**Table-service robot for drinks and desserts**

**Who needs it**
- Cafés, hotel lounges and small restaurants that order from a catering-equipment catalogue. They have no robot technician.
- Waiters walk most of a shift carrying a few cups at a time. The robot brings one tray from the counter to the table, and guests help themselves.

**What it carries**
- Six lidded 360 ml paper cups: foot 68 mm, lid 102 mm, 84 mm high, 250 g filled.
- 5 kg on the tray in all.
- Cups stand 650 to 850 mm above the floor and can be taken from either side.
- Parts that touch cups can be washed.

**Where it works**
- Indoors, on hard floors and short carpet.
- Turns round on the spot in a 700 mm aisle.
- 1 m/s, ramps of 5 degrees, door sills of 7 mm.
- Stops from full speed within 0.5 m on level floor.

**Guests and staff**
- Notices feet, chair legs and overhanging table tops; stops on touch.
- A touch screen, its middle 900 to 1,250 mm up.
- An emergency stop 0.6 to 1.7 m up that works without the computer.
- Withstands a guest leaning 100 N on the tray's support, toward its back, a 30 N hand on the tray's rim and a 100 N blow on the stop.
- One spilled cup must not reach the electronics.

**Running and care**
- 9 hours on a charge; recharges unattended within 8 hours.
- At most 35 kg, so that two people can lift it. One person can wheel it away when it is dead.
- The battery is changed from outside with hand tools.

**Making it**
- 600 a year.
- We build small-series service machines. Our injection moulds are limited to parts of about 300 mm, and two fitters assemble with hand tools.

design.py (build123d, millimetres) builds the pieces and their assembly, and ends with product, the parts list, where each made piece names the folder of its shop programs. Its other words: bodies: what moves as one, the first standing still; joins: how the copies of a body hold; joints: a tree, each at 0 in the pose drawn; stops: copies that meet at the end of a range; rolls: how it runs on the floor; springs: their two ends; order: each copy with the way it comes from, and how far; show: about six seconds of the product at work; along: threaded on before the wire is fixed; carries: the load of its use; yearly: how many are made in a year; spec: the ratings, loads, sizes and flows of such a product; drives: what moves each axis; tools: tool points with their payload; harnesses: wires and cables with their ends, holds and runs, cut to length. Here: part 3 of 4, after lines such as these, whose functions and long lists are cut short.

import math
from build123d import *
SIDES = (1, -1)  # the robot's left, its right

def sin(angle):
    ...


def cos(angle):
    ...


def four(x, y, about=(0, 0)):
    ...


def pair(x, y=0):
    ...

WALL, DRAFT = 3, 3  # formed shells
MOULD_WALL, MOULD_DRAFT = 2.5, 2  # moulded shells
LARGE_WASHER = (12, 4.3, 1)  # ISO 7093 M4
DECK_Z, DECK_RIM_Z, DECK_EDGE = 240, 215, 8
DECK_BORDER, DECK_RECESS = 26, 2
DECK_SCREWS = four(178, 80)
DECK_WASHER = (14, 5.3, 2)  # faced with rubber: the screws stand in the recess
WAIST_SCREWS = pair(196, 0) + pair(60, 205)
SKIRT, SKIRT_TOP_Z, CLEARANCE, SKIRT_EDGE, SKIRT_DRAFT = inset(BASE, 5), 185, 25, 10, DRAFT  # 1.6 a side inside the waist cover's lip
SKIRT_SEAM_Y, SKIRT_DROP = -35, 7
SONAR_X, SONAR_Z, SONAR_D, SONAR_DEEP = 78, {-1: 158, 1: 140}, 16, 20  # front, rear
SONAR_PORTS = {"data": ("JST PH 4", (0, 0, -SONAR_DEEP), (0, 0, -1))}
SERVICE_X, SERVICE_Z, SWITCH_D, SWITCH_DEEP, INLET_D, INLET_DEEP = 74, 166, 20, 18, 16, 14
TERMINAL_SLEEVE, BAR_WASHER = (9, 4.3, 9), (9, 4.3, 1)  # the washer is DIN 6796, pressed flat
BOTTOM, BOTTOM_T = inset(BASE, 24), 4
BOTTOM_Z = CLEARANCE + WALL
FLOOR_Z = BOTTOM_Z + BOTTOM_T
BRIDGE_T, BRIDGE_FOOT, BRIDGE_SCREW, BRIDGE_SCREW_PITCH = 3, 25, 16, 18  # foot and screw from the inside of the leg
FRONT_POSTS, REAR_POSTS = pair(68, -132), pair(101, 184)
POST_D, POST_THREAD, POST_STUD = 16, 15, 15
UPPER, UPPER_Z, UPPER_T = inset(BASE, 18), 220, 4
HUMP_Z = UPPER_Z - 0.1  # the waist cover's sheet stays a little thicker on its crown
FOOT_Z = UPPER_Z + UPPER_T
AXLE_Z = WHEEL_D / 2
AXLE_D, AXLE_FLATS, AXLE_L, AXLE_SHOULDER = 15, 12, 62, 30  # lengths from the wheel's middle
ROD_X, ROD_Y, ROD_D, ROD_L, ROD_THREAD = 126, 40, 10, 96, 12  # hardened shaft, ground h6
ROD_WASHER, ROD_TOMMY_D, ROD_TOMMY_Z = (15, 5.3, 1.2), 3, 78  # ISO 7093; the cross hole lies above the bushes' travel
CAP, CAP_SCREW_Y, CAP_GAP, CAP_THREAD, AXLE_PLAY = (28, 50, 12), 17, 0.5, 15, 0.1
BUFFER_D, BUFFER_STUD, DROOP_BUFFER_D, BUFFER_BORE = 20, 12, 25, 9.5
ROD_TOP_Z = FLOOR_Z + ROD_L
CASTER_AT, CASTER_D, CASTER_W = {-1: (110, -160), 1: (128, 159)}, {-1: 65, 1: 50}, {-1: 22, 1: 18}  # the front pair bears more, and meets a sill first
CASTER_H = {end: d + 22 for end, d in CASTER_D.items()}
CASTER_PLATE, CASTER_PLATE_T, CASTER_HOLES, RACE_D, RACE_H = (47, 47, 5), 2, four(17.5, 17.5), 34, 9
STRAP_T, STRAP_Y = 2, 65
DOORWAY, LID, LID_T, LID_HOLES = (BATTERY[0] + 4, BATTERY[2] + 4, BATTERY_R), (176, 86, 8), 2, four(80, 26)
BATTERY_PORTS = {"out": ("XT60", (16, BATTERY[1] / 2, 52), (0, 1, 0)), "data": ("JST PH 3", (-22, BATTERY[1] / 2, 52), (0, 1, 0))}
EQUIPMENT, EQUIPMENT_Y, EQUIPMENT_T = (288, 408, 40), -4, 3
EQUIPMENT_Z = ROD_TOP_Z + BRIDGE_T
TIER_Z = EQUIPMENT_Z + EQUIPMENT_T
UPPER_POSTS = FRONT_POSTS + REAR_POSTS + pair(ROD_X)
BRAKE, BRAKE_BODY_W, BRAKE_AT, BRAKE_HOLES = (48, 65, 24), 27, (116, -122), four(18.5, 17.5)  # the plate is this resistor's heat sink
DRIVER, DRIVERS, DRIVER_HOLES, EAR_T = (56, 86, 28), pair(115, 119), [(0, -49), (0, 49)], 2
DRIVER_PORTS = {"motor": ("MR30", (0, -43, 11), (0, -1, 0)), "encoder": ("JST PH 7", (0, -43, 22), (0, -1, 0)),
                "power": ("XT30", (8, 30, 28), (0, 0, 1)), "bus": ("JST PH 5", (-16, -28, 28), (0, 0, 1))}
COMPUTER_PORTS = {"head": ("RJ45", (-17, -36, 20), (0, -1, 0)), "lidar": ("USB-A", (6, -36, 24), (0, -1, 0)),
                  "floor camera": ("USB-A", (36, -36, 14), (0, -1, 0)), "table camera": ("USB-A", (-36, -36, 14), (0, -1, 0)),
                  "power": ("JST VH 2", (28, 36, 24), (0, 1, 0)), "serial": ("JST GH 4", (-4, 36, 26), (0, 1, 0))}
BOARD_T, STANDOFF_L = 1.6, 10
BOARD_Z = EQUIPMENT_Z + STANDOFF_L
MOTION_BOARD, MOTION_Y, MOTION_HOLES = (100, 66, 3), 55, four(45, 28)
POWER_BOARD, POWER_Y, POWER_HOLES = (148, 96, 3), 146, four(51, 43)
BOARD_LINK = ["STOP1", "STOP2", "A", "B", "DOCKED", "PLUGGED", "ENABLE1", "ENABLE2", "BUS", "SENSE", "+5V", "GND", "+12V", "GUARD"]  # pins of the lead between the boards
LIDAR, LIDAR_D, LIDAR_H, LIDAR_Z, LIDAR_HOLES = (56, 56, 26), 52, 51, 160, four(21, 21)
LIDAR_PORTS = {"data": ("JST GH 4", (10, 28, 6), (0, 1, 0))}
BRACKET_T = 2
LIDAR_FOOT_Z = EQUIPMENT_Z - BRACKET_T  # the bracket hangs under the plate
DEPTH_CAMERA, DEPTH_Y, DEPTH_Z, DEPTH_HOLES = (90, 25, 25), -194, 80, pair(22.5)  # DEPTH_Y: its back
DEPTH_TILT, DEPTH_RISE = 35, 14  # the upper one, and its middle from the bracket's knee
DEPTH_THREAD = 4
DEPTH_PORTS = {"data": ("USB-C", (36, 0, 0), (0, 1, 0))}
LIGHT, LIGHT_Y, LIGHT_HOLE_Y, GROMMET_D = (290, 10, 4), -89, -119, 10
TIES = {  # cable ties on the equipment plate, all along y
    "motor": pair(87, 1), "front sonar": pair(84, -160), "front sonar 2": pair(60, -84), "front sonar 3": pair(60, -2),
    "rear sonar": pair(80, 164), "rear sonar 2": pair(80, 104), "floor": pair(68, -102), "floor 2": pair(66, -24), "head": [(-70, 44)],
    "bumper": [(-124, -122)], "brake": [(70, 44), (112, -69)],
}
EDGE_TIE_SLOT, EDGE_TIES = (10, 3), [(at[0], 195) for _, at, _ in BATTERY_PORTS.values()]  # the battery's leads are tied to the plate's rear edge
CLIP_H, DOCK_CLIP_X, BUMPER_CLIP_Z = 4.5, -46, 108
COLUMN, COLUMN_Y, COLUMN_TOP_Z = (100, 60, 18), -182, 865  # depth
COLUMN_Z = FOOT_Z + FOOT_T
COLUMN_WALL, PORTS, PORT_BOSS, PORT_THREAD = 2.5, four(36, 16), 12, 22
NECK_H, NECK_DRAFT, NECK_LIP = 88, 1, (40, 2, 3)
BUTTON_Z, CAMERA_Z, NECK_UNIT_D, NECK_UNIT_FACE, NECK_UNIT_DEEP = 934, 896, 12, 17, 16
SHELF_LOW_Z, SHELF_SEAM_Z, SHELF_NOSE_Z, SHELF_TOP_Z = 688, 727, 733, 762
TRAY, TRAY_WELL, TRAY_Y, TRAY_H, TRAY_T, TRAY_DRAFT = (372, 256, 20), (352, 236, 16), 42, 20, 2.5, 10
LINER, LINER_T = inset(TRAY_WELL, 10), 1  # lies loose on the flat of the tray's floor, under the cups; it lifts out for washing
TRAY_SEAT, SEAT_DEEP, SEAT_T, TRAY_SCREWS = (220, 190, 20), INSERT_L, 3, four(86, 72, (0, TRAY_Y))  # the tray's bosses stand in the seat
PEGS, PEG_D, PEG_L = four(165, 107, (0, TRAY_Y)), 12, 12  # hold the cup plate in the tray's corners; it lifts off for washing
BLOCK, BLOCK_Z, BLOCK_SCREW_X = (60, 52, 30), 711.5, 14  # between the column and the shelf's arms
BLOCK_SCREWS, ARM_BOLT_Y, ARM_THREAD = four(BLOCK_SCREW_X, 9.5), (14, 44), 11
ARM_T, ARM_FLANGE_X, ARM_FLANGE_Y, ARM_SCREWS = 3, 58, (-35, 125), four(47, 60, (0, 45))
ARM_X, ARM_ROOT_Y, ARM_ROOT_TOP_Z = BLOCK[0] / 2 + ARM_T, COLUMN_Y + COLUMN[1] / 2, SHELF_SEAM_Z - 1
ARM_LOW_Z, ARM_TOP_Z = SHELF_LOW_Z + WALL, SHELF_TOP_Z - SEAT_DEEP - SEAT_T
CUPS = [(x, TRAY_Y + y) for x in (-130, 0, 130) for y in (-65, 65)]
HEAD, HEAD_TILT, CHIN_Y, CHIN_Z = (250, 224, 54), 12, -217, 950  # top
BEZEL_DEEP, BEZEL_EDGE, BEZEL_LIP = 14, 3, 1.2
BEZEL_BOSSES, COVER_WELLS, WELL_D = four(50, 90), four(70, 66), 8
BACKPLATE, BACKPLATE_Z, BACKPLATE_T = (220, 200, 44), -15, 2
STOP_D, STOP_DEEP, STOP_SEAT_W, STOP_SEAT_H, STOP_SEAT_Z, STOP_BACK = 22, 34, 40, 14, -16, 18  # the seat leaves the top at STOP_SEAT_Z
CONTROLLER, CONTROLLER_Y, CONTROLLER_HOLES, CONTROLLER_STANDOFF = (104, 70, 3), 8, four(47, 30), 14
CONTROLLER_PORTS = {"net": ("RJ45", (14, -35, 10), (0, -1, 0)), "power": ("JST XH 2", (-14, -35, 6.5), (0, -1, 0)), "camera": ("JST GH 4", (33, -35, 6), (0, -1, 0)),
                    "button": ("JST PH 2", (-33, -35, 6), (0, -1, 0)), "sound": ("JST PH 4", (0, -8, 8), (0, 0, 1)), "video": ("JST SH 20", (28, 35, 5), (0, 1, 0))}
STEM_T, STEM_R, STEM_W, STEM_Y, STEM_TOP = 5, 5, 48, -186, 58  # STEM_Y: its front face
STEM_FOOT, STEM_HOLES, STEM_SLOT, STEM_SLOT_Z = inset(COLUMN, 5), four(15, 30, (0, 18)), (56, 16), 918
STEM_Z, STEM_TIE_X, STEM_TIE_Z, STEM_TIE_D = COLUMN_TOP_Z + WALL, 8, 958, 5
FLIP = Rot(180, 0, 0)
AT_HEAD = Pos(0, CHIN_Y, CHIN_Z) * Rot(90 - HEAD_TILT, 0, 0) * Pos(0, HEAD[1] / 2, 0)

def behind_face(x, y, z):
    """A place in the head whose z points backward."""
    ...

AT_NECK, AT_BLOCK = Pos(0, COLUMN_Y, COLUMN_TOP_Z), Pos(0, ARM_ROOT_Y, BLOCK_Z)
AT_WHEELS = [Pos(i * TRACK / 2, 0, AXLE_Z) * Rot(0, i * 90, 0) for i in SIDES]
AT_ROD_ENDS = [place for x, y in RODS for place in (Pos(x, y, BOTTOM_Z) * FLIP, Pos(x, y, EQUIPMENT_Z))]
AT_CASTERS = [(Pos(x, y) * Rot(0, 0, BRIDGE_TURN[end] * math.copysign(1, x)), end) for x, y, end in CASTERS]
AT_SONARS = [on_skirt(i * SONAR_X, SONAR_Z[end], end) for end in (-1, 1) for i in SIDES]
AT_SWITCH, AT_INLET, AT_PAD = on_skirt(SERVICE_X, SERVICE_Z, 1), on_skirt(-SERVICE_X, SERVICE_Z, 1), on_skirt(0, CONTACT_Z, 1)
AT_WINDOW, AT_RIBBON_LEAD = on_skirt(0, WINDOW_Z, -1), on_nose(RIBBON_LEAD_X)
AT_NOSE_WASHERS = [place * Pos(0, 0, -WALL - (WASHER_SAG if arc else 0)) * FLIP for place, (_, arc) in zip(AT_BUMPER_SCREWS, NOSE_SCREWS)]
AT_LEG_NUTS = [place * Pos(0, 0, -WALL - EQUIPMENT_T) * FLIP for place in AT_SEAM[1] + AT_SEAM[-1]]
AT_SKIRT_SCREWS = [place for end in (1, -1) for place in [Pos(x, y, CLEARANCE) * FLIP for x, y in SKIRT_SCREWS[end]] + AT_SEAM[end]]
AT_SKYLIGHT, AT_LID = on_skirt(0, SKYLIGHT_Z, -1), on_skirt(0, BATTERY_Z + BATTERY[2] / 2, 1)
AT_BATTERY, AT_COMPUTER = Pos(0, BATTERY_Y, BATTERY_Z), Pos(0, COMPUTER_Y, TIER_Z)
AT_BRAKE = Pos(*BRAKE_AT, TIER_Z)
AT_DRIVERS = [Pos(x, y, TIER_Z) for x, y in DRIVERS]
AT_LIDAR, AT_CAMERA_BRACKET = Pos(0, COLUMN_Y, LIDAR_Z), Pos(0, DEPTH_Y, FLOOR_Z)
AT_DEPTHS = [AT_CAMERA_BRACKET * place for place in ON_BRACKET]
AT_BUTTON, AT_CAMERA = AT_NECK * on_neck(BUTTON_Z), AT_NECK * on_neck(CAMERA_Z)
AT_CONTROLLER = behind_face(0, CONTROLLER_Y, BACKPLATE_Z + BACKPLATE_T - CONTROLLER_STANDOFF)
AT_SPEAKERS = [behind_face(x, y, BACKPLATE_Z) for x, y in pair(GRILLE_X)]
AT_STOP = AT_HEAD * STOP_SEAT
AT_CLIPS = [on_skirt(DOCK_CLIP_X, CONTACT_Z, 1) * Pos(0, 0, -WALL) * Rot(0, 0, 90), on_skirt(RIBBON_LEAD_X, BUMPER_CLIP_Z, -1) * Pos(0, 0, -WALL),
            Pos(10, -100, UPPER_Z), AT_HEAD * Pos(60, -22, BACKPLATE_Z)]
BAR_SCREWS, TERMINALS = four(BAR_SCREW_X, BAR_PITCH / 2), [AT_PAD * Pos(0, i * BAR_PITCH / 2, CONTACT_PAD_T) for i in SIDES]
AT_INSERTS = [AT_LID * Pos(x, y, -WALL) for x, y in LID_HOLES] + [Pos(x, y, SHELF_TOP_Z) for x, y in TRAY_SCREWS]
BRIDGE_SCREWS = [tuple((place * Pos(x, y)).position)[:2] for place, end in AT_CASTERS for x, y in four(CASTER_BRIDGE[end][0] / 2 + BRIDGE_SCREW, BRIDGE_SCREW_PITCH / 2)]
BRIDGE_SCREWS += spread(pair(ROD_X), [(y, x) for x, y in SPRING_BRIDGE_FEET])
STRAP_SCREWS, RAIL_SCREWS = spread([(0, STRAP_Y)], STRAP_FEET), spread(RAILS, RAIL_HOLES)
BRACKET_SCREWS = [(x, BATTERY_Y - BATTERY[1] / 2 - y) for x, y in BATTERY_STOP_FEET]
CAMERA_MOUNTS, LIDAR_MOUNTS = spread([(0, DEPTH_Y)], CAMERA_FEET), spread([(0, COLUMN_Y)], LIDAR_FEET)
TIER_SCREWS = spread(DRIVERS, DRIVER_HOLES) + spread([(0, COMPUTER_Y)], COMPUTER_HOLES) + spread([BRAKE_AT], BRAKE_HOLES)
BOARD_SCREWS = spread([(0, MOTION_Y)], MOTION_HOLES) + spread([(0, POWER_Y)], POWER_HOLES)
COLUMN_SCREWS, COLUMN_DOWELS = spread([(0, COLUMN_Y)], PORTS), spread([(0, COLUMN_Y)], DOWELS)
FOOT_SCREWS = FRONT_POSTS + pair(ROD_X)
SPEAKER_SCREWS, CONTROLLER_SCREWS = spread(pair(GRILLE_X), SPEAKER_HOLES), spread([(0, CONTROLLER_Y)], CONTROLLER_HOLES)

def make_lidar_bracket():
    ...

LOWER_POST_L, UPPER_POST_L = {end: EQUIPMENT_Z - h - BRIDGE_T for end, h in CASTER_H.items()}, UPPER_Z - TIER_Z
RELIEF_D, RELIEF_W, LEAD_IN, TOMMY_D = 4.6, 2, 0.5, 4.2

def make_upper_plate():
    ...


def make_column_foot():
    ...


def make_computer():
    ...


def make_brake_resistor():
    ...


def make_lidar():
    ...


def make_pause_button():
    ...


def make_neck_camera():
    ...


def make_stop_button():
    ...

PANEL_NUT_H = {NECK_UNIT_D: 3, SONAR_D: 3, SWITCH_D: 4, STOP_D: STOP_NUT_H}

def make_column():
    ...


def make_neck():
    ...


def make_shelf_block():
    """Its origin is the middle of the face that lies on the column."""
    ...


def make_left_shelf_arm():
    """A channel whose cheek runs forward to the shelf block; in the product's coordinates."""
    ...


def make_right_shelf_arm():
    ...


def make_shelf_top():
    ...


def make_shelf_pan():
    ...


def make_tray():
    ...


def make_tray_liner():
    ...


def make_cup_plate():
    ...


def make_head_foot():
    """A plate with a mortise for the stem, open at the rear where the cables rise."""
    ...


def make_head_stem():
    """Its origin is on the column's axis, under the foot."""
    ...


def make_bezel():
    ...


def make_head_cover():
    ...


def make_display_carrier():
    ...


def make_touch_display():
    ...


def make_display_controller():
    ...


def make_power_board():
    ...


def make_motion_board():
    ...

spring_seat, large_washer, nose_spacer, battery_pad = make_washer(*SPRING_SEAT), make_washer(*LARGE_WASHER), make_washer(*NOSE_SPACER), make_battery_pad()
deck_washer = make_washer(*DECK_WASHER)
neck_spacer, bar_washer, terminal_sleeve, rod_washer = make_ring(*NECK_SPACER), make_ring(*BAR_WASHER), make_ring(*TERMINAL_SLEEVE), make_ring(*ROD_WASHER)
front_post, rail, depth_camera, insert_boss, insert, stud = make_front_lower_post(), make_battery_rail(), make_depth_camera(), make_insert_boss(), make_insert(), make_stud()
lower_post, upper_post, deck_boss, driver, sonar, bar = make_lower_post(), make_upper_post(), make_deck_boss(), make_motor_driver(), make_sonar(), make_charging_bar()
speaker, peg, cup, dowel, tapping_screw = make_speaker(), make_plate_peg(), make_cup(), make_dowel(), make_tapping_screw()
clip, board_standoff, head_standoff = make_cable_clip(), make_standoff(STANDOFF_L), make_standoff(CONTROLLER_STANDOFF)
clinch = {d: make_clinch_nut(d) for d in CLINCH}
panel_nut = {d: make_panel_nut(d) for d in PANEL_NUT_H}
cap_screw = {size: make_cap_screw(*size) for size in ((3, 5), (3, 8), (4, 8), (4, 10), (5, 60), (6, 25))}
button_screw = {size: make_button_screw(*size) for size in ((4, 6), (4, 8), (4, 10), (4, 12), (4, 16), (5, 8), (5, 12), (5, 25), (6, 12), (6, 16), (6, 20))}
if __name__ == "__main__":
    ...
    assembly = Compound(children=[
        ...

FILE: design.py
        *[place * driver for place in AT_DRIVERS],  # Motor driver
        AT_COMPUTER * make_computer(),  # Computer-1
        AT_BRAKE * make_brake_resistor(),  # Brake resistor-1
        Pos(0, MOTION_Y, BOARD_Z) * make_motion_board(),  # Motion board-1
        Pos(0, POWER_Y, BOARD_Z) * make_power_board(),  # Power board-1
        Pos(0, COLUMN_Y, LIDAR_FOOT_Z) * make_lidar_bracket(),  # Lidar bracket-1
        AT_LIDAR * make_lidar(),  # Lidar-1
        *[Pos(x, y, TIER_Z) * upper_post for x, y in UPPER_POSTS],  # Upper post
        Pos(0, 0, UPPER_Z) * make_upper_plate(),  # Upper plate-1
        *[place * clip for place in AT_CLIPS],  # Cable clip

        Pos(0, 0, FOOT_Z) * make_column_foot(),  # Column foot-1
        Pos(0, COLUMN_Y, COLUMN_Z) * make_column(),  # Column-1
        *[Pos(x, y, FOOT_Z) * dowel for x, y in COLUMN_DOWELS],  # Dowel
        AT_BLOCK * make_shelf_block(),  # Shelf block-1
        Location() * make_left_shelf_arm(),  # Left shelf arm-1
        Location() * make_right_shelf_arm(),  # Right shelf arm-1
        Location() * make_shelf_pan(),  # Shelf pan-1
        Location() * make_shelf_top(),  # Shelf top-1
        Pos(0, TRAY_Y, SHELF_TOP_Z) * make_tray(),  # Tray-1
        Pos(0, TRAY_Y, SHELF_TOP_Z + TRAY_T) * make_tray_liner(),  # Tray liner-1
        Pos(0, TRAY_Y, SHELF_TOP_Z + TRAY_H) * make_cup_plate(),  # Cup plate-1
        *[Pos(x, y, SHELF_TOP_Z + TRAY_H) * FLIP * peg for x, y in PEGS],  # Plate peg
        *[Pos(x, y, SHELF_TOP_Z + TRAY_T + LINER_T) * cup for x, y in CUPS],  # Cup

        AT_NECK * make_neck(),  # Neck-1
        AT_BUTTON * make_pause_button(),  # Pause button-1
        AT_CAMERA * make_neck_camera(),  # Neck camera-1
        *[AT_NECK * Pos(x, y, WALL / 2) * neck_spacer for x, y in PORTS],  # Neck spacer
        Pos(0, COLUMN_Y, STEM_Z) * make_head_foot(),  # Head foot-1
        Pos(0, COLUMN_Y, STEM_Z) * make_head_stem(),  # Head stem-1
        AT_HEAD * make_bezel(),  # Bezel-1
        AT_HEAD * make_touch_display(),  # Touch display-1
        AT_HEAD * Pos(0, 0, BACKPLATE_Z) * make_display_carrier(),  # Display carrier-1
        AT_CONTROLLER * make_display_controller(),  # Display controller-1
        *[place * speaker for place in AT_SPEAKERS],  # Speaker
        AT_HEAD * make_head_cover(),  # Head cover-1
        AT_STOP * make_stop_button(),  # Stop button-1

        *[place * Pos(0, 0, -WALL) * FLIP * panel_nut[SONAR_D] for place in AT_SONARS + [AT_INLET]],  # Panel nut M16
        AT_SWITCH * Pos(0, 0, -WALL) * FLIP * panel_nut[SWITCH_D],  # Panel nut M20-1
        *[place * Pos(0, 0, -WALL) * FLIP * panel_nut[NECK_UNIT_D] for place in (AT_BUTTON, AT_CAMERA)],  # Panel nut M12
        AT_STOP * Pos(0, 0, -MOULD_WALL) * FLIP * panel_nut[STOP_D],  # Panel nut M22-1
        *[place * FLIP * insert_boss for place in AT_INSERTS],  # Insert boss
        *[place * insert for place in AT_INSERTS],  # Insert
        *[Pos(x, y, ROD_TOP_Z) * stud for x, y in pair(ROD_X)],  # Bridge stud
        *[place * Pos(x, y, CASTER_H[end] + BRIDGE_T) * clinch[5] for place, end in AT_CASTERS for x, y in CASTER_HOLES],  # Caster nut
        *[Pos(x, y, UPPER_Z) * FLIP * clinch[5] for x, y in DECK_SCREWS],  # Deck nut
        *[Pos(x, y, FOOT_Z) * clinch[4] for x, y in WAIST_SCREWS],  # Waist nut
        *[place * clinch[4] for x, y in ARM_SCREWS for place in (Pos(x, y, ARM_LOW_Z + ARM_T), Pos(x, y, ARM_TOP_Z - ARM_T) * FLIP)],  # Arm nut
        *[Pos(x, y, EQUIPMENT_Z) * FLIP * clinch[4] for x, y in TIER_SCREWS],  # Equipment nut
        *[place * clinch[4] for place in AT_LEG_NUTS],  # Seam nut
        *[Pos(x, y, FLOOR_Z + BRACKET_T) * clinch[4] for x, y in CAMERA_MOUNTS],  # Bracket nut
        *[Pos(x, y, LIDAR_FOOT_Z) * FLIP * clinch[4] for x, y in LIDAR_MOUNTS],  # Bracket nut
        *[AT_HEAD * Pos(x, y, BACKPLATE_Z + BACKPLATE_T) * clinch[4] for x, y in STEM_HOLES],  # Head nut
        *[AT_HEAD * Pos(x, y, BACKPLATE_Z + BACKPLATE_T) * clinch[3] for x, y in COVER_WELLS + SPEAKER_SCREWS],  # Carrier nut
        *[Pos(x, y, EQUIPMENT_Z) * board_standoff for x, y in BOARD_SCREWS],  # Board standoff
        *[behind_face(x, y, BACKPLATE_Z + BACKPLATE_T) * head_standoff for x, y in CONTROLLER_SCREWS],  # Head standoff

        *[place * large_washer for place in AT_SKIRT_SCREWS],  # Skirt washer
        *[place * Pos(0, 0, LARGE_WASHER[2]) * button_screw[4, 12] for place in AT_SKIRT_SCREWS],  # Skirt screw
        *[place * large_washer for place in AT_NOSE_WASHERS],  # Nose washer
        *[place * Pos(0, 0, LARGE_WASHER[2]) * button_screw[4, 12] for place in AT_NOSE_WASHERS],  # Nose screw
        *[place * Pos(x, y, CASTER_H[end] - CASTER_PLATE_T) * FLIP * button_screw[5, 8] for place, end in AT_CASTERS for x, y in CASTER_HOLES],  # Caster screw
        *[Pos(x, y, FLOOR_Z + BRIDGE_T) * cap_screw[4, 8] for x, y in BRIDGE_SCREWS],  # Bridge screw
        *[place * Pos(0, 0, ROD_WASHER[2] / 2) * rod_washer for place in AT_ROD_ENDS],  # Rod washer
        *[place * Pos(0, 0, ROD_WASHER[2]) * button_screw[5, 12] for place in AT_ROD_ENDS],  # Rod screw
        *[Pos(x, y, AXLE_Z - AXLE_FLATS / 2 - CAP[2]) * FLIP * cap_screw[6, 25] for x, y in four(ROD_X, CAP_SCREW_Y)],  # Axle screw
        *[Pos(x, y, FLOOR_Z + STRAP_T) * button_screw[4, 6] for x, y in STRAP_SCREWS],  # Strap screw
        *[AT_LID * Pos(x, y, LID_T) * button_screw[4, 12] for x, y in LID_HOLES],  # Lid screw
        *[Pos(x, y, BOTTOM_Z) * FLIP * button_screw[4, 10] for x, y in RAIL_SCREWS],  # Rail screw
        *[Pos(x, y, FLOOR_Z + BRACKET_T) * cap_screw[4, 8] for x, y in BRACKET_SCREWS],  # Bracket screw
        *[Pos(x, y, BOTTOM_Z) * FLIP * button_screw[4, 10] for x, y in CAMERA_MOUNTS],  # Mount screw
        *[place * Pos(x, BRACKET_T) * Rot(-90, 0, 0) * cap_screw[3, 5] for place in AT_DEPTHS for x, _ in DEPTH_HOLES],  # Camera screw
        *[AT_LIDAR * Pos(x, y, -BRACKET_T) * FLIP * cap_screw[3, 8] for x, y in LIDAR_HOLES],  # Lidar screw
        *[Pos(x, y, TIER_Z + EAR_T) * cap_screw[4, 8] for x, y in TIER_SCREWS],  # Equipment screw
        *[Pos(x, y, TIER_Z) * cap_screw[4, 8] for x, y in LIDAR_MOUNTS],  # Equipment screw
        *[Pos(x, y, BOARD_Z + BOARD_T) * cap_screw[3, 8] for x, y in BOARD_SCREWS],  # Board screw
        *[place * Pos(0, 0, -TERMINAL_SLEEVE[2] - BAR_WASHER[2] / 2) * bar_washer for place in TERMINALS],  # Bar washer
        *[place * Pos(0, 0, -TERMINAL_SLEEVE[2] - BAR_WASHER[2]) * FLIP * button_screw[4, 16] for place in TERMINALS],  # Terminal screw
        *[AT_PAD * Pos(x, y, -WALL) * FLIP * button_screw[4, 12] for x, y in BAR_SCREWS],  # Bar screw
        *[Pos(x, y, CASTER_H[end]) * FLIP * button_screw[6, 16] for end, posts in ((-1, FRONT_POSTS), (1, REAR_POSTS)) for x, y in posts],  # Post screw
        *[Pos(x, y, FOOT_Z) * button_screw[6, 16] for x, y in REAR_POSTS],  # Post screw
        *[Pos(x, y, COLUMN_Z) * button_screw[6, 20] for x, y in FOOT_SCREWS],  # Foot screw
        *[Pos(x, y, HUMP_Z - WALL) * FLIP * button_screw[4, 10] for x, y in WAIST_SCREWS],  # Waist screw
        *[Pos(x, y, DECK_Z - DECK_RECESS) * deck_washer for x, y in DECK_SCREWS],  # Deck washer
        *[Pos(x, y, DECK_Z - DECK_RECESS + DECK_WASHER[2]) * button_screw[5, 25] for x, y in DECK_SCREWS],  # Deck screw
        *[Pos(x, y, FOOT_Z) * FLIP * cap_screw[6, 25] for x, y in COLUMN_SCREWS],  # Column screw
        *[Pos(x, y, STEM_Z + STEM_T) * cap_screw[6, 25] for x, y in COLUMN_SCREWS],  # Column screw
        *[AT_BLOCK * Pos(x, BLOCK[1], z) * Rot(-90, 0, 0) * cap_screw[5, 60] for x, z in BLOCK_SCREWS],  # Block screw
        *[AT_BLOCK * Pos(i * ARM_X, y) * Rot(0, i * 90, 0) * button_screw[6, 12] for i in SIDES for y in ARM_BOLT_Y],  # Arm screw
        *[Pos(x, y, SHELF_LOW_Z) * FLIP * button_screw[4, 8] for x, y in ARM_SCREWS],  # Shelf screw
        *[Pos(x, y, ARM_TOP_Z + SEAT_T) * button_screw[4, 8] for x, y in ARM_SCREWS],  # Shelf screw
        *[Pos(x, y, ARM_TOP_Z) * FLIP * button_screw[4, 10] for x, y in TRAY_SCREWS],  # Tray screw
        *[behind_face(x, y, BACKPLATE_Z) * tapping_screw for x, y in BEZEL_BOSSES],  # Bezel screw
        *[behind_face(x, y, BACKPLATE_Z - STEM_T) * cap_screw[4, 10] for x, y in STEM_HOLES],  # Head screw
        *[behind_face(x, y, BACKPLATE_Z - EAR_T) * cap_screw[3, 8] for x, y in SPEAKER_SCREWS],  # Speaker screw
        *[AT_CONTROLLER * Pos(x, y, BOARD_T) * cap_screw[3, 8] for x, y in CONTROLLER_HOLES],  # Controller screw
        *[behind_face(x, y, BACKPLATE_Z - MOULD_WALL) * cap_screw[3, 8] for x, y in COVER_WELLS],  # Cover screw
    ])


# ---- The product
UP, DOWN, FRONT, REAR = [0, 0, 1], [0, 0, -1], [0, -1, 0], [0, 1, 0]
FACE_OUT, FACE_IN = [0, -cos(HEAD_TILT), sin(HEAD_TILT)], [0, cos(HEAD_TILT), -sin(HEAD_TILT)]

NOSE_OUT, NOSE_IN = [0, -cos(SKIRT_DRAFT), -sin(SKIRT_DRAFT)], [0, cos(SKIRT_DRAFT), sin(SKIRT_DRAFT)]
TAIL_OUT, TAIL_IN = [0, cos(SKIRT_DRAFT), -sin(SKIRT_DRAFT)], [0, -cos(SKIRT_DRAFT), sin(SKIRT_DRAFT)]
NECK_OUT, NECK_IN = [0, -cos(NECK_DRAFT), -sin(NECK_DRAFT)], [0, cos(NECK_DRAFT), sin(NECK_DRAFT)]
WHEELS = [(1, "left", 1), (2, "right", -1)]  # copy, name, side
WHITE, BLACK, ORANGE, FRAME_PAINT = "#f1ecdf plastic", "black plastic", "#ff6410 plastic", "dark grey paint"
STEEL, STRONG_STEEL, SHEET_ALUMINIUM, BAR_ALUMINIUM = "mild steel S235", "structural steel S355", "aluminium 5052-H32", "aluminium 6061-T6"
HUB_MOTOR = "hub motor 5.5 inch 24 V 150 W, 3 N m rated, 8 N m peak, with tyre, two 6002-2RS bearings, Hall sensors and 1024-line encoder"
FRONT_CASTER, CASTER = (f"swivel plate castor {CASTER_D[end]} mm, polyurethane, ball race, 300 N" for end in (-1, 1))


def names(piece, *span):
    """Copies 1 to n, or first to last (by step)."""
    first, last, step = (1, span[0], 1) if len(span) == 1 else (*span, 1)[:3]
    return [f"{piece}-{k}" for k in range(first, last + 1, step)]


def share(piece, k, each):
    """The k-th set of so many copies."""
    return names(piece, (k - 1) * each + 1, k * each)


def corner(piece, k):
    """The copy at caster k: 1 and 2 are in front."""
    return f"Front {piece.lower()}-{k}" if k < 3 else f"{piece}-{k - 2}"


def put(copies, way=None, travel=60):
    step = {"put": [copies] if isinstance(copies, str) else copies}
    return {**step, "from": way, "travel": travel} if way else step


def outward(place):
    return list(Plane(place).z_dir)


def with_washers(piece, places, first=1):
    """Puts a washer and then a screw at each place, along its z."""
    return [put(f"{piece} {kind}-{k}", outward(place), 30) for k, place in enumerate(places, first) for kind in ("washer", "screw")]


def in_head(*move):
    return list((AT_HEAD * Pos(*move)).position - AT_HEAD.position)


def thread(male, d, pitch, start, end):
    return {"male": male, "d": d, "pitch": pitch, "from": list(start), "to": list(end)}


def barrel(d, deep, pitch=1):
    return [thread(True, d, pitch, (0, 0, 0), (0, 0, -deep))]


def unit(name, finish, grams, **more):
    return {"bought": name, "finish": finish, "grams": grams, **more}


MADE = {
    "Bottom plate": (STEEL, FRAME_PAINT), "Skirt": ("ABS", WHITE), "Waist cover": ("ABS", BLACK), "Deck": ("ABS", WHITE), "Deck boss": ("ABS", WHITE),
    "Bumper": ("rubber EPDM", "black rubber"), "Camera window": ("acrylic", "clear"), "Contact pad": ("ABS", BLACK), "Charging bar": ("brass C360", "nickel"),
    "Caster bridge": (STEEL, "zinc steel"), "Suspension bridge": (STEEL, "zinc steel"), "Guide rod": ("hardened shaft steel", "steel"),
    "Axle carrier": (BAR_ALUMINIUM, "aluminium"), "Axle cap": (BAR_ALUMINIUM, "aluminium"), "Spring": ("spring steel", "blackened steel"),
    "Battery lid": (STEEL, "#f1ecdf paint"), "Battery pad": ("foam", "black foam"), "Battery strap": (STEEL, "zinc steel"), "Camera bracket": (STEEL, "zinc steel"),
    "Lower post": (BAR_ALUMINIUM, "aluminium"), "Upper post": (BAR_ALUMINIUM, "aluminium"), "Equipment plate": (SHEET_ALUMINIUM, "aluminium"),
    "Motion board": ("FR4", "green"), "Power board": ("FR4", "green"), "Lidar bracket": (STEEL, "zinc steel"), "Upper plate": (SHEET_ALUMINIUM, "aluminium"),
    "Column foot": (STEEL, "zinc steel"), "Column": ("aluminium 6063-T6", "#f1e8da paint"), "Shelf block": (BAR_ALUMINIUM, "aluminium"),
    "Left shelf arm": (SHEET_ALUMINIUM, "aluminium"), "Right shelf arm": (SHEET_ALUMINIUM, "aluminium"),
    "Shelf pan": ("ABS", WHITE), "Shelf top": ("ABS", WHITE), "Tray": ("ABS", ORANGE), "Cup plate": ("ABS", ORANGE), "Neck": ("ABS", WHITE),
    "Head foot": (STRONG_STEEL, "zinc steel"), "Head stem": (STRONG_STEEL, "zinc steel"), "Bezel": ("PC-ABS", WHITE), "Display carrier": (SHEET_ALUMINIUM, "aluminium"), "Head cover": ("PC-ABS", WHITE),
    "Front caster bridge": (STEEL, "zinc steel"), "Front lower post": (BAR_ALUMINIUM, "aluminium"), "Battery rail": (STEEL, "zinc steel"), "Battery stop": (STEEL, "zinc steel"),
    "Column seal": ("rubber EPDM", "black rubber"), "Insert boss": ("ABS", WHITE), "Plate peg": ("ABS", ORANGE),
    "Front skirt": ("ABS", WHITE), "Bumper rail": ("aluminium 6063-T6", "aluminium"), "Tray liner": ("rubber EPDM", "black rubber"),
}
STANDARD = {  # machine screws are bought with a locking patch to DIN 267-28, which their names leave out
    "Dowel": "ISO2338 4x12", "Insert": "INSERT M4x8", "Bridge stud": "STUD M6x18", "Board standoff": "STANDOFF M3x10", "Head standoff": "STANDOFF M3x14",
    "Caster nut": "CLINCH M5", "Deck nut": "CLINCH M5", "Waist nut": "CLINCH M4", "Equipment nut": "CLINCH M4", "Head nut": "CLINCH M4", "Arm nut": "CLINCH M4", "Carrier nut": "CLINCH M3",
    "Skirt screw": "ISO7380 M4x12", "Shelf screw": "ISO7380 M4x8", "Waist screw": "ISO7380 M4x10", "Bar screw": "ISO7380 M4x12", "Caster screw": "ISO7380 M5x8",
    "Rod screw": "ISO7380 M5x12", "Deck screw": "ISO7380 M5x25", "Post screw": "ISO7380 M6x16", "Foot screw": "ISO7380 M6x20",
    **dict.fromkeys(("Lidar screw", "Board screw", "Speaker screw", "Controller screw", "Cover screw"), "ISO4762 M3x8"), "Camera screw": "ISO4762 M3x5",
    **dict.fromkeys(("Bridge screw", "Bracket screw", "Equipment screw"), "ISO4762 M4x8"), "Strap screw": "ISO7380 M4x6", "Lid screw": "ISO7380 M4x12", "Head screw": "ISO4762 M4x10",
    "Rail screw": "ISO7380 M4x10", "Tray screw": "ISO7380 M4x10", "Terminal screw": "ISO7380 M4x16", "Nose screw": "ISO7380 M4x12", "Mount screw": "ISO7380 M4x10",
    "Seam nut": "CLINCH M4", "Bracket nut": "CLINCH M4", "Seat washer": "NYLON M10",
    "Block screw": "ISO4762 M5x60", "Arm screw": "ISO7380 M6x12", "Axle screw": "ISO4762 M6x25", "Column screw": "ISO4762 M6x25", "Bezel screw": "TAPPING 2.9x9.5",
}
pieces = {
    **{name: {"folder": name.lower().replace(" ", "_"), "material": material, "finish": finish} for name, (material, finish) in MADE.items()},
    **{name: {"bought": size} for name, size in STANDARD.items()},
    **{f"Panel nut M{d}": unit(f"knurled panel ring M{d}x1", BLACK, 1, material="PA6", threads=[thread(False, d, 1, (0, 0, 0), (0, 0, h))]) for d, h in PANEL_NUT_H.items()},
    "Motor stator": unit(HUB_MOTOR, "steel", 1150), "Motor hub": unit(HUB_MOTOR, "black paint", 1050), "Tyre": unit(HUB_MOTOR, "black rubber", 300, material="rubber"),
    "Bearing inner ring": unit(HUB_MOTOR, "steel", 10), "Bearing outer ring": unit(HUB_MOTOR, "steel", 20),
    "Caster plate": unit(CASTER, "zinc steel", 70), "Caster fork": unit(CASTER, "zinc steel", 65), "Caster wheel": unit(CASTER, "grey plastic", 45),
    "Front caster plate": unit(FRONT_CASTER, "zinc steel", 70), "Front caster fork": unit(FRONT_CASTER, "zinc steel", 75), "Front caster wheel": unit(FRONT_CASTER, "grey plastic", 85),
    "Bush": unit("sealed linear ball bushing KH1026-PP, 10 x 17 x 26", "steel", 15),
    "Droop buffer": unit("rubber washer 9.5 x 25 x 4", "black rubber", 2, material="rubber"),
    "Deck washer": unit("sealing washer M5, 5.3 x 14 x 2, stainless steel with bonded EPDM", "stainless steel", 1),
    "Bump buffer": unit("rubber buffer 20 x 20 with M6 steel stud", "black rubber", 16, threads=barrel(6, BUFFER_STUD)),
    "Neck spacer": unit("steel spacer 6.4 x 10 x 3", "zinc steel", 1), "Bar washer": unit("conical washer DIN 6796 M4", "zinc steel", 0.4),
    "Terminal sleeve": unit("brass spacer 4.3 x 9 x 9, nickel-plated", "nickel", 4, material="brass C360"), "Rod washer": unit("large washer ISO 7093 M5", "zinc steel", 1.4),
    **{name: unit("large washer ISO 7093 M4", "zinc steel", 0.8) for name in ("Skirt washer", "Nose washer")}, "Nose spacer": unit("steel spacer 4.3 x 9 x 2", "zinc steel", 0.8),
    "Brake resistor": unit("aluminium-housed braking resistor 0.68 ohm 100 W, with leads", "aluminium", 115),
    "Battery": unit("lithium-ion battery pack 25.9 V 20 Ah with handle, protection board (BMS), thermistor and RS485 gauge", "#1f62c4 plastic", 3500),
    "Motor driver": unit("brushless servo driver 24 V 15 A, 30 A peak, RS485, two quick-stop inputs", "black paint", 220),
    "Computer": unit("fanless navigation computer 12 V 12 W with wireless", "dark grey paint", 320),
    "Lidar": unit("2D lidar 25 m, 5 V 2 W", BLACK, 110, threads=[thread(False, 3, 0.5, (x, y, 0), (x, y, 8)) for x, y in LIDAR_HOLES]),
    "Depth camera": unit("stereo depth camera USB 5 V 2.5 W", BLACK, 75, threads=[thread(False, 3, 0.5, (x, 0, 0), (x, -DEPTH_THREAD, 0)) for x, _ in DEPTH_HOLES]),
    "Sonar": unit("ultrasonic sensor M16, 5 V 0.1 W", "dark grey plastic", 12, threads=barrel(SONAR_D, SONAR_DEEP)),
    "Ribbon switch": unit("ribbon switch 14 x 4, self-adhesive, 24 V 1 A, with 8k2 end-of-line resistor and lead", "yellow plastic", 25),
    "Main switch": unit("round rocker switch M20, two poles, three positions (both, one, none), 30 V 10 A", BLACK, 10, material="PA6", threads=barrel(SWITCH_D, SWITCH_DEEP)),
    "Charging inlet": unit("GX16 panel socket, 2 pins, 7 A, with lead", "chrome", 12, threads=barrel(INLET_D, INLET_DEEP)),
    "Light strip": unit("blue LED strip 5 V 2 W, self-adhesive, with lead", "#29b6ff plastic", 15),
    "Cable clip": unit("self-adhesive cable clip 4.6 mm", BLACK, 1, material="PA6"),
    "Grommet": unit("rubber grommet 4 x 10 x 4", "black rubber", 1, material="rubber"),
    "Pause button": unit("push button 12 mm, red, 24 V 1 A", "#a3171c plastic", 6, threads=barrel(NECK_UNIT_D, NECK_UNIT_DEEP)),
    "Neck camera": unit("panel camera M12, USB 5 V 1 W, with lead", BLACK, 8, threads=barrel(NECK_UNIT_D, NECK_UNIT_DEEP)),
    "Stop button": unit("emergency stop button 22 mm, twist release, 2 NC, 24 V 3 A", "red plastic", 45, threads=barrel(STOP_D, STOP_DEEP)),
    "Touch display": unit("touch display 10.1 inch 1280 x 800, 4 W, with bonded cover glass", "#08090b plastic", 450),
    "Display controller": unit("Android display controller 12 V 6 W with amplifier and wireless", "green plastic", 70),
    "Speaker": unit("box speaker 4 ohm 3 W, with lead", BLACK, 30),
    "Cup": unit("paper cup 360 ml with lid and 240 ml of drink", "#f7efe6 plastic", 250, material="card", prop=True),
}
pieces["Deck screw"]["finish"], pieces["Skirt screw"]["finish"] = "stainless steel", "zinc steel"
for name, length in (("Front lower post", LOWER_POST_L[-1]), ("Lower post", LOWER_POST_L[1])):
    pieces[name]["threads"] = [thread(True, 6, 1, (0, 0, length + RELIEF_W), (0, 0, length + POST_STUD)), thread(False, 6, 1, (0, 0, 0), (0, 0, POST_THREAD))]
pieces["Upper post"]["threads"] = [thread(False, 6, 1, (0, 0, 0), (0, 0, POST_THREAD)), thread(False, 6, 1, (0, 0, UPPER_POST_L), (0, 0, UPPER_POST_L - POST_THREAD))]


def motor(k):
    return [f"Motor stator-{k}", f"Motor hub-{k}", f"Tyre-{k}", *share("Bearing inner ring", k, 2), *share("Bearing outer ring", k, 2)]


order = [
    put("Bottom plate-1"), put("Grommet-1", UP), put("Light strip-1", DOWN),
    # Suspension: the rods' screws are tightened last, each with the carrier at its end of the travel
    put(names("Guide rod", 4), UP), put(names("Rod washer", 1, 7, 2), DOWN), put(names("Rod screw", 1, 7, 2), DOWN), put(names("Droop buffer", 4), UP, 110),
    *[step for k, name, side in WHEELS for step in (
        {"group": f"{name} slider", "steps": [
            put(f"Axle carrier-{k}"), put(share("Bush", k, 4)[::2], UP), put(share("Bush", k, 4)[1::2], DOWN), put(f"Bump buffer-{k}", UP)]},
        put(f"@{name} slider", UP, 150), put(share("Seat washer", k, 2), UP), put(share("Spring", k, 2), UP),
        {"group": f"{name} bridge", "steps": [put(f"Suspension bridge-{k}"), put(f"Bridge stud-{k}", DOWN)]},
        put(f"@{name} bridge", UP, 130))],
    put(names("Bridge screw", 17, 24), UP, 130), put(names("Rod washer", 2, 8, 2), UP), put(names("Rod screw", 2, 8, 2), UP),
    # Casters
    *[step for k in range(1, 5) for step in (
        {"group": f"caster {k}", "steps": [
            put(corner("Caster bridge", k)), put(share("Caster nut", k, 4), UP), put(corner("Lower post", k), UP), put(f"Post screw-{k}", DOWN),
            put([corner(f"Caster {part}", k) for part in ("plate", "fork", "wheel")], DOWN), put(share("Caster screw", k, 4)[::2], DOWN, 90),
            {"put": share("Caster screw", k, 4)[1::2], "path": [[0, 0, -12], [0, 90, 0]]}]},  # the fork is turned aside for the key
        put(f"@caster {k}", UP, 160))],
    put(names("Bridge screw", 16), UP, 130),
    # Battery bay and depth cameras
    {"group": "strap", "steps": [put("Battery strap-1"), put(names("Battery pad", 2, 3), DOWN), put("Battery pad-4", [-1, 0, 0]), put("Battery pad-5", [1, 0, 0])]},
    put(names("Battery rail", 2), UP, 130), put(names("Rail screw", 4), DOWN), put("Battery stop-1", UP, 130), put("@strap", UP, 130), put(names("Strap screw", 4), UP, 130),
    {"group": "depth cameras", "steps": [
        put("Camera bracket-1"), put(names("Bracket nut", 2), UP), put("Depth camera-1", FRONT), put(names("Camera screw", 2), REAR),
        put("Depth camera-2", [0, -cos(DEPTH_TILT), sin(DEPTH_TILT)]), put(names("Camera screw", 3, 4), [0, cos(DEPTH_TILT), -sin(DEPTH_TILT)])]},
    put("@depth cameras", UP, 130), put(names("Mount screw", 2), DOWN), put(names("Bracket screw", 2), UP, 130),
    # Equipment tier
    {"group": "lidar", "steps": [put("Lidar bracket-1"), put(names("Bracket nut", 3, 4), DOWN), put("Lidar-1", UP), put(names("Lidar screw", 4), DOWN)]},
    {"group": "equipment", "steps": [
        put("Equipment plate-1"), put(names("Equipment nut", 12) + names("Board standoff", 8), DOWN),
        *[put(f"Seam nut-{k}", outward(place)) for k, place in enumerate(AT_LEG_NUTS, 1)],
        put(["Motor driver-1", "Motor driver-2", "Computer-1", "Brake resistor-1", "Motion board-1", "Power board-1"], UP), put("@lidar", DOWN, 100),
        put(names("Equipment screw", 14) + names("Board screw", 8), UP, 90)]},
    put("@equipment", UP, 130),
    *[step for k in (1, 2) for step in (put(motor(k), DOWN, 150), put(f"Axle cap-{k}", DOWN, 80), put(share("Axle screw", k, 2), DOWN, 90))],
    put(names("Upper post", 6), UP, 100),
    # Upper plate and column
    {"group": "top", "steps": [put("Upper plate-1"), put(names("Deck nut", 4) + ["Cable clip-3"], DOWN), put(names("Waist nut", 4), UP), put("Waist cover-1", DOWN), put(names("Waist screw", 4), DOWN)]},
    put("@top", UP), put(names("Post screw", 5, 6), UP),
    {"group": "column", "steps": [put("Column foot-1"), put(names("Dowel", 2), UP), put("Column-1", UP), put(names("Column screw", 4), DOWN)]},
    put("@column", UP), put(names("Foot screw", 4), UP),
    # The skirt's shells are fitted out and wired on the bench. They slide on low and rise into the waist cover's lip; the rear one is plugged in through the hatch
    {"group": "skirt", "steps": [
        put("Skirt-1"), put(names("Insert boss", 4) + ["Cable clip-1"], TAIL_IN), put(names("Insert", 4), TAIL_IN),
        put("Contact pad-1", TAIL_OUT), put(names("Charging bar", 2), TAIL_OUT), put(names("Bar screw", 4), TAIL_IN),
        put(names("Terminal sleeve", 2), TAIL_IN), put(names("Bar washer", 2), TAIL_IN), put(names("Terminal screw", 2), TAIL_IN),
        put(names("Sonar", 3, 4) + ["Charging inlet-1", "Main switch-1"], TAIL_OUT), put(names("Panel nut M16", 3, 5) + ["Panel nut M20-1"], TAIL_IN, 20)]},
    {"put": ["@skirt"], "path": [[0, 0, -SKIRT_DROP], [0, 330, 0]]}, *with_washers("Skirt", AT_SKIRT_SCREWS[:8]),
    {"group": "bumper", "steps": [put("Bumper rail-1"), put("Ribbon switch-1", FRONT, 120), put("Bumper-1", FRONT, 120),
                                  *[put(f"Nose spacer-{k}", outward(place), 20) for k, place in enumerate(AT_NOSE_WASHERS, 1)]]},
    {"group": "front skirt", "steps": [
        put("Front skirt-1"), put("@bumper", FRONT, 120), *with_washers("Nose", AT_NOSE_WASHERS),
        put("Camera window-1", NOSE_OUT), put("Cable clip-2", NOSE_IN), put(names("Sonar", 2), NOSE_OUT), put(names("Panel nut M16", 2), NOSE_IN, 20)]},
    {"put": ["@front skirt"], "path": [[0, 0, -SKIRT_DROP], [0, -220, 0]]}, *with_washers("Skirt", AT_SKIRT_SCREWS[8:], 9),
    {"group": "deck", "steps": [put("Deck-1"), put(names("Deck boss", 4) + ["Column seal-1"], DOWN)]},
    put("@deck", UP, 680), put(names("Deck washer", 4), UP), put(names("Deck screw", 4), UP),
    # Shelf
    put("Shelf block-1", REAR), put(names("Block screw", 4), REAR, 80),
    *[step for k, name, side in WHEELS for step in (
        {"group": f"{name} arm", "steps": [put(f"{name.title()} shelf arm-1"), put(share("Arm nut", k, 4)[::2], UP, 20), put(share("Arm nut", k, 4)[1::2], DOWN, 20)]},
        put(f"@{name} arm", [side, 0, 0]), put(share("Arm screw", k, 2), [side, 0, 0]))],
    put("Shelf top-1", UP, 150), put(names("Shelf screw", 5, 8), UP),
    {"group": "tray", "steps": [put("Tray-1"), put(names("Insert boss", 5, 8), DOWN), put(names("Insert", 5, 8), DOWN)]},
    put("@tray", UP), put(names("Tray screw", 4), DOWN), put("Shelf pan-1", DOWN), put(names("Shelf screw", 4), DOWN),
    # Neck and head
    {"group": "head bracket", "steps": [put("Head foot-1"), put("Head stem-1", UP)]},
    {"group": "neck", "steps": [put("Neck-1"), put("Neck camera-1", NECK_OUT), put("Panel nut M12-2", NECK_IN, 16), put("Pause button-1", NECK_OUT), put("Panel nut M12-1", NECK_IN, 16)]},
    put("@neck", UP), put(names("Neck spacer", 4), UP, 100), put("@head bracket", UP, 100), put(names("Column screw", 5, 8), UP, 120),
    {"group": "face", "steps": [
        put("Display carrier-1"), put(names("Head nut", 4) + names("Carrier nut", 8) + names("Head standoff", 4), FACE_OUT),
        put("Bezel-1", FACE_OUT), put(names("Bezel screw", 4), FACE_IN), put("Touch display-1", FACE_OUT),
        put(names("Speaker", 2) + ["Cable clip-4"], FACE_IN), put(names("Speaker screw", 4), FACE_IN)]},
    put("@face", FACE_OUT), put(names("Head screw", 4), FACE_IN), put("Display controller-1", FACE_IN), put(names("Controller screw", 4), FACE_IN),
    {"group": "head cover", "steps": [put("Head cover-1"), put("Stop button-1", UP), put("Panel nut M22-1", DOWN, 40)]},
    {"put": ["@head cover"], "path": [in_head(0, 0, -BEZEL_LIP - 0.1), in_head(0, 13, -8), in_head(0, 0, -80)]},  # over the neck's rim
    put(names("Cover screw", 4), FACE_IN, 80),
    # Battery, last and from behind
    {"group": "battery lid", "steps": [put("Battery lid-1"), put("Battery pad-1", TAIL_IN)]},
    put("Battery-1", REAR, 250), put("@battery lid", TAIL_OUT), put(names("Lid screw", 4), TAIL_OUT),
    # Cup plate and cups
    {"group": "cup plate", "steps": [put("Cup plate-1"), put(names("Plate peg", 4), DOWN)]},
    put("Tray liner-1", UP), put("@cup plate", UP), put(names("Cup", 6), UP),
]

# Wiring
# VBAT    25.9 V from the pack (its BMS, then F1 15 A); charged at 4 A through F2 6 A from the bars or the inlet, each behind its own half of D2.
#         A 2k2 bleeder holds the idle one near 2 V at 1 mA of leakage. The motion board measures both (DOCKED, PLUGGED: over 20 V),
#         keeps the drives off while a lead is in, and reads the pack's gauge over RS485
# VDRIVE  VBAT through K1 and K2 in series, 2 x 6 A (the drivers' supply limit); K2 closes first, and K1's tungsten contact takes the inrush.
#         Each driver feeds its motor's three phases and reads its Hall sensors and encoder. BUS reads this rail back: each start tries
#         the relays one at a time, which finds a welded one
# BRAKE   VDRIVE through K2's rest contact and the main switch's second pole to the brake resistor: the dead motors drag through the drivers'
#         diodes, with 9 A and 53 W of its 100 at 1.4 m/s. There are no friction brakes: it parks, serves and docks on level floor only
# +24V    VBAT through F3 4 A and the main switch, 2.2 A at most: the three converters and both relay coils. The switch stands at on (both poles
#         closed), off (the brake's alone) or push (neither): staff wheel the robot freely, and it cannot run with its brake let off
# +12V    U3, 1.7 A of its 3: computer, with the lidar and both depth cameras on its USB
# HEAD12V U1, 1.5 A of its 3: display controller (display, speakers, neck camera, pause button)
# +5V     U2, 0.6 A: motion board, with the light strip, the four sonars behind their own fuse, the bumper's ribbon switch, RS485 and a serial line to the computer.
#         The RS485 pair has an SM712 TVS array at each of its three plugs on that board
# GUARD   +5V, passed by the motion board's window comparator only while it sees the 8k2 at the ribbon switch's far end: a hit, a broken lead or
#         a loose plug opens the loop without the processor. Each start tries it, by pulling BUMPER low and reading both stop channels
# LOOP    GUARD through F4 0.1 A to the stop button, whose contacts return apart as STOP1 and STOP2. Either one goes straight to both drivers' quick-stop
#         inputs (0.7 s from 1 m/s, latched until the motion board clears it), drops its own relay after 1.1 s by half of U4, and is compared with the other.
#         The motion board's tilt sensor sets the drivers' quick stop over RS485: 1.5 m/s2, or 0.6 down a ramp, which is taken at 0.5 m/s
def spot(place, *point):
    return list((place * Pos(*point)).position)


def end(copy, by, place, at, out, **more):
    """A harness's end on a unit, given in that unit's coordinates."""
    turn = Rot(*place.orientation)
    return {"on": copy, "by": by, "at": spot(place, *at), "out": spot(turn, *out), "row": spot(turn, 1, 0, 0), **more}


def port(copy, place, socket):
    return end(copy, socket[0], place, *socket[1:])


def tail(copy, by, place, deep, **more):
    return end(copy, by, place, (0, 0, -deep), DOWN, **more)


def power(ref):
    return {"board": "Power board-1", "ref": ref, "keyed": "label and length"}


def motion(ref):
    return {"board": "Motion board-1", "ref": ref, "keyed": "label and length"}


def tie(name, k=0, high=2.5):
    return {"tie": "Equipment plate-1", "at": [*TIES[name][k], TIER_Z + high], "along": REAR}


def edge_tie(k, off):
    return {"tie": "Equipment plate-1", "at": [EDGE_TIES[k][0], EQUIPMENT_Y + EQUIPMENT[1] / 2 + off, TIER_Z - EQUIPMENT_T / 2], "along": [-sin(25), 0, cos(25)]}


def clipped(k):
    return {"by": f"Cable clip-{k}", "at": spot(AT_CLIPS[k - 1], 0, 0, -CLIP_H), "along": spot(Rot(*AT_CLIPS[k - 1].orientation), 0, 1, 0)}


def stem_tie(side):
    return {"tie": "Head stem-1", "at": [side * 16, STEM_Y + STEM_T + 3, STEM_TIE_Z], "along": UP, "after": "Column screw-5"}


def straight(size, amps, *cores, ends=("a", "b")):
    """Wires pin to pin; each core is its net and colour."""
    return [[net, f"{ends[0]}.{pin}", f"{ends[1]}.{pin}", f"{size} {colour}", amps] for pin, (net, colour) in enumerate(map(str.split, cores), 1)]


def lead(name, after, a, b, way, holds=None, cover=None, **conductors):
    """A harness from one end to another."""
    run = ["a", *way, "b"]
    return {"name": name, "after": after, "ends": {"a": a, "b": b}, "holds": holds or {}, "runs": [{"via": run, "cover": cover} if cover else run], **conductors}


BASE_WIRED, TAIL_WIRED, HEAD_WIRED = "Upper post-1", "Skirt screw-1", "Controller screw-1"
BUMPER_PLUG = {"by": "JST SM 2", "at": [TIES["bumper"][0][0], -156, TIER_Z + 4]}  # where the front shell parts from the frame
harnesses = [
    lead("Battery", BASE_WIRED, {**port("Battery-1", AT_BATTERY, BATTERY_PORTS["out"]), "after": "Battery-1"}, power("J1"), [56, [20, 211, 108], "t", 106, [8, 208, 178], [0, 197, 192]],
         {"t": edge_tie(0, 4.5)}, cover="braid", wires=straight("AWG14 silicone", 14, "GND black", "BAT red")),
    lead("Battery gauge", BASE_WIRED, {**port("Battery-1", AT_BATTERY, BATTERY_PORTS["data"]), "after": "Battery-1"}, power("J10"), [65, [-18, 206, 102], "t", 85, [-24, 200, 166], [-23, 180, 170]],
         {"t": edge_tie(1, 2)}, cover="twisted", wires=straight("AWG26", 0.05, "A white", "B green", "GND black")),
    lead("Main switch", "Panel nut M20-1", tail("Main switch-1", "spade 4.8", AT_SWITCH, SWITCH_DEEP, pins={str(k): spot(AT_SWITCH, x, y, -SWITCH_DEEP) for k, (x, y) in enumerate(four(4, 4), 1)}),
         {**power("J5"), "after": TAIL_WIRED}, [85, [74, 184, 178], [70, 170, 188]],
         wires=[[net, f"a.{pin}", f"b.{pin}", f"AWG18 silicone {colour}", amps]
                for pin, (net, colour, amps) in enumerate((("SWITCH", "red", 2.2), ("+24V", "orange", 2.2), ("BRAKE", "blue", 9), ("DRAG", "brown", 9)), 1)]),
    lead("Brake resistor", BASE_WIRED, end("Brake resistor-1", "lead", AT_BRAKE, (0, BRAKE[1] / 2, 7), REAR, pitch=6), power("J11"),
         [21, "t1", 138, [104, -30, 148], [74, 12, 150], "t2", 115, [68, 84, 164], [68, 110, 180]], {"t1": tie("brake", 1, 3), "t2": tie("brake", 0, 3)},
         wires=[["DRAG", "a.1", "b.1", "AWG18 silicone brown", 9], ["GND", "a.2", "b.3", "AWG18 silicone black", 9]]),
    {"name": "Dock", "after": "Terminal sleeve-1",
     "ends": {"a": {**power("J4"), "after": TAIL_WIRED},
              **{pole: end(f"Terminal sleeve-{k}", "ring M4", TERMINALS[k - 1], (0, 0, -TERMINAL_SLEEVE[2]), (1, 0, 0), row=TAIL_IN) for k, pole in ((1, "plus"), (2, "minus"))}},
     "holds": {"t": clipped(1)},
     "runs": [["a", 85, [-42, 192, 180], [-58, 206, 160], "t"], ["t", 40, "minus"], ["t", 40, "plus"]],
     "wires": [["GND", "a.1", "minus.1", "AWG20 silicone black", 4], ["BARS", "a.2", "plus.1", "AWG20 silicone red", 4]]},
    lead("Charging inlet", "Panel nut M20-1", tail("Charging inlet-1", "lead", AT_INLET, INLET_DEEP, pitch=4), {**power("J9"), "after": TAIL_WIRED}, [60, [-72, 196, 174], [-66, 184, 180]],
         wires=straight("AWG20 silicone", 4, "GND black", "INLET orange")),
    lead("Board link", BASE_WIRED, power("J7"), motion("J1"), [55, [0, 93, 172]],
         wires=[[net, f"a.{pin}", f"b.{pin}", f"AWG24 {colour}", amps] for pin, net in enumerate(BOARD_LINK, 1)
                for colour, amps in [{"+5V": ("red", 0.6), "GND": ("black", 0.6)}.get(net, ("white", 0.01))]]),
    lead("Computer supply", BASE_WIRED, power("J8"), port("Computer-1", AT_COMPUTER, COMPUTER_PORTS["power"]), [125, [28, 88, 178], [28, 40, 164]],
         wires=straight("AWG20", 1.7, "+12V yellow", "GND black")),
    lead("Serial line", BASE_WIRED, motion("J4"), port("Computer-1", AT_COMPUTER, COMPUTER_PORTS["serial"]), [50, [-4, 22, 168]], wires=straight("AWG26", 0.01, "TX white", "RX green", "GND black")),
    lead("Lidar", BASE_WIRED, port("Lidar-1", AT_LIDAR, LIDAR_PORTS["data"]), port("Computer-1", AT_COMPUTER, COMPUTER_PORTS["lidar"]), [52],
         cables=[{"kind": "USB cable", "d": 3, "from": "a", "to": "b", "amps": 0.4}]),
    *[lead(name.capitalize(), BASE_WIRED, {**port(f"Depth camera-{k}", AT_DEPTHS[k - 1], DEPTH_PORTS["data"]), "after": "@depth cameras"}, port("Computer-1", AT_COMPUTER, COMPUTER_PORTS[name]), way,
           cables=[{"kind": "USB cable", "d": 4, "from": "a", "to": "b", "amps": 0.5}])
      for k, name, way in ((1, "floor camera", [110, [32, -140, 112]]), (2, "table camera", [105, [-34, -146, 92], [-34, -130, 122]]))],
    lead("Bumper", "Cable clip-2", tail("Ribbon switch-1", "lead", AT_RIBBON_LEAD, WALL, pitch=1.5),
         {**BUMPER_PLUG, "out": FRONT, "mates": "Bumper extension.a", "after": "@front skirt", "fitted_in_place": True},
         [68, "c", 125, [-64, -214, 128], [-100, -208, 146], [-135, -192, 146]], {"c": clipped(2)}, cover="spiral", wires=straight("AWG24", 0.01, "BUMPER white", "GND black")),
    lead("Bumper extension", BASE_WIRED, {**BUMPER_PLUG, "out": REAR, "mates": "Bumper.b"}, motion("J9"),
         [22, "t0", 90, [-112, -104, 140], [-84, -118, 140], "t1", 80, "t2", 95, [-56, 12, 158], [-38, 24, 166]], {"t0": tie("bumper"), "t1": tie("floor", 1), "t2": tie("floor 2", 1)},
         wires=straight("AWG24", 0.01, "BUMPER white", "GND black")),
    lead("Light", BASE_WIRED, end("Light strip-1", "lead", Pos(0, LIGHT_Y, BOTTOM_Z), (0, -LIGHT[1] / 2, -LIGHT[2] + 1), FRONT, pitch=1.5), motion("J10"),
         [33, [0, -111, 22], "g", 158, [10, -124, 70], [44, -128, 124], [52, -120, 141], "t1", 82, [68, -63, 144], "t2", 95, [56, 12, 158], [38, 24, 168]],
         {"g": {"by": "Grommet-1", "at": [0, LIGHT_HOLE_Y, BOTTOM_Z + BOTTOM_T / 2], "along": UP}, "t1": tie("floor"), "t2": tie("floor 2")},
         wires=straight("AWG22", 0.4, "LIGHT black", "+5V red")),
    *[harness for k, name, i in WHEELS for harness in (
        {"name": f"Motor {name}", "after": BASE_WIRED,
         "ends": {"m": tail(f"Motor stator-{k}", "lead", AT_WHEELS[k - 1], AXLE_L, pitch=0.6),
                  "p": port(f"Motor driver-{k}", AT_DRIVERS[k - 1], DRIVER_PORTS["motor"]), "e": port(f"Motor driver-{k}", AT_DRIVERS[k - 1], DRIVER_PORTS["encoder"])},
         "holds": {"t": tie("motor", k - 1, 4.5), "y": {"at": [i * 98, 23, 147], "along": [i * 0.6, 0.8, 0]}},
         "runs": [{"via": ["m", 185, [i * 84, -22, 72], [i * 86, -62, 102], [i * 87, -36, 137], "t"], "cover": "braid"}, ["t", 29, "y"], ["y", 49, "p"], {"via": ["y", 60, "e"], "cover": "twisted"}],
         "wires": [*straight("AWG18 silicone", 6, f"U{k} yellow", f"V{k} green", f"W{k} blue", ends=("m", "p")),
                   *[[f"{net}{k}", f"m.{pin + 3}", f"e.{pin}", f"AWG28 silicone {colour}", 0.05] for pin, (net, colour) in enumerate(
                       (("VENC", "red"), ("RETURN", "black"), ("HALL_U", "yellow"), ("HALL_V", "green"), ("HALL_W", "blue"), ("ENC_A", "white"), ("ENC_B", "grey")), 1)]]},
        lead(f"Driver supply {name}", BASE_WIRED, power(f"J{k + 1}"), port(f"Motor driver-{k}", AT_DRIVERS[k - 1], DRIVER_PORTS["power"]), [112, [i * 60, 156, 192], [i * 100, 153, 196]],
             wires=straight("AWG16 silicone", 6, "GND black", "VDRIVE red")),
        lead(f"Driver bus {name}", BASE_WIRED, motion(f"J{k + 1}"), port(f"Motor driver-{k}", AT_DRIVERS[k - 1], DRIVER_PORTS["bus"]), [110 if i > 0 else 135, [i * 56, 60, 180], [i * 90, 84, 186]],
             cover="twisted", wires=straight("AWG26", 0.05, "A white", "B green", "GND black", "STOP1 violet", "STOP2 grey")),
        lead(f"Front sonar {name}", BASE_WIRED, port(f"Sonar-{k}", AT_SONARS[k - 1], SONAR_PORTS["data"]), motion(f"J{k + 4}"),
             [125, [i * 88, -186, 168], [i * 112, -188, 162], [i * 100, -192, 143], "t1", 88, [i * 83, -128, 138], "t2", 84, "t3", 80, [i * 58, 28, 156], [i * 50, 38, 168]],
             {"t1": tie("front sonar", k - 1), "t2": tie("front sonar 2", k - 1), "t3": tie("front sonar 3", k - 1)},
             wires=straight("AWG26", 0.02, "SONAR5V red", f"TRIG{k} yellow", f"ECHO{k} white", "GND black")),
        lead(f"Rear sonar {name}", BASE_WIRED, port(f"Sonar-{k + 2}", AT_SONARS[k + 1], SONAR_PORTS["data"]), motion(f"J{k + 6}"),
             [105, [i * 84, 196, 160], [i * 86, 186, 178], [i * 84, 178, 156], "t1", 62, "t2", 85, [i * 66, 80, 156], [i * 52, 73, 168]], {"t1": tie("rear sonar", k - 1), "t2": tie("rear sonar 2", k - 1)},
             wires=straight("AWG26", 0.02, "SONAR5V red", f"TRIG{k + 2} yellow", f"ECHO{k + 2} white", "GND black")))],
    lead("Head data", "Foot screw-1", port("Computer-1", AT_COMPUTER, COMPUTER_PORTS["head"]), {**port("Display controller-1", AT_CONTROLLER, CONTROLLER_PORTS["net"]), "after": HEAD_WIRED},
         [875, [-14, -128, 178], [-6, -144, 216], [-4, -170, 226], [-6, -182, 260], [-10, -168, 840], [-12, -168, 885], "t", 49], {"t": stem_tie(-1)},
         cables=[{"kind": "Cat6 slim patch cable", "d": 3.8, "from": "a", "to": "b"}]),
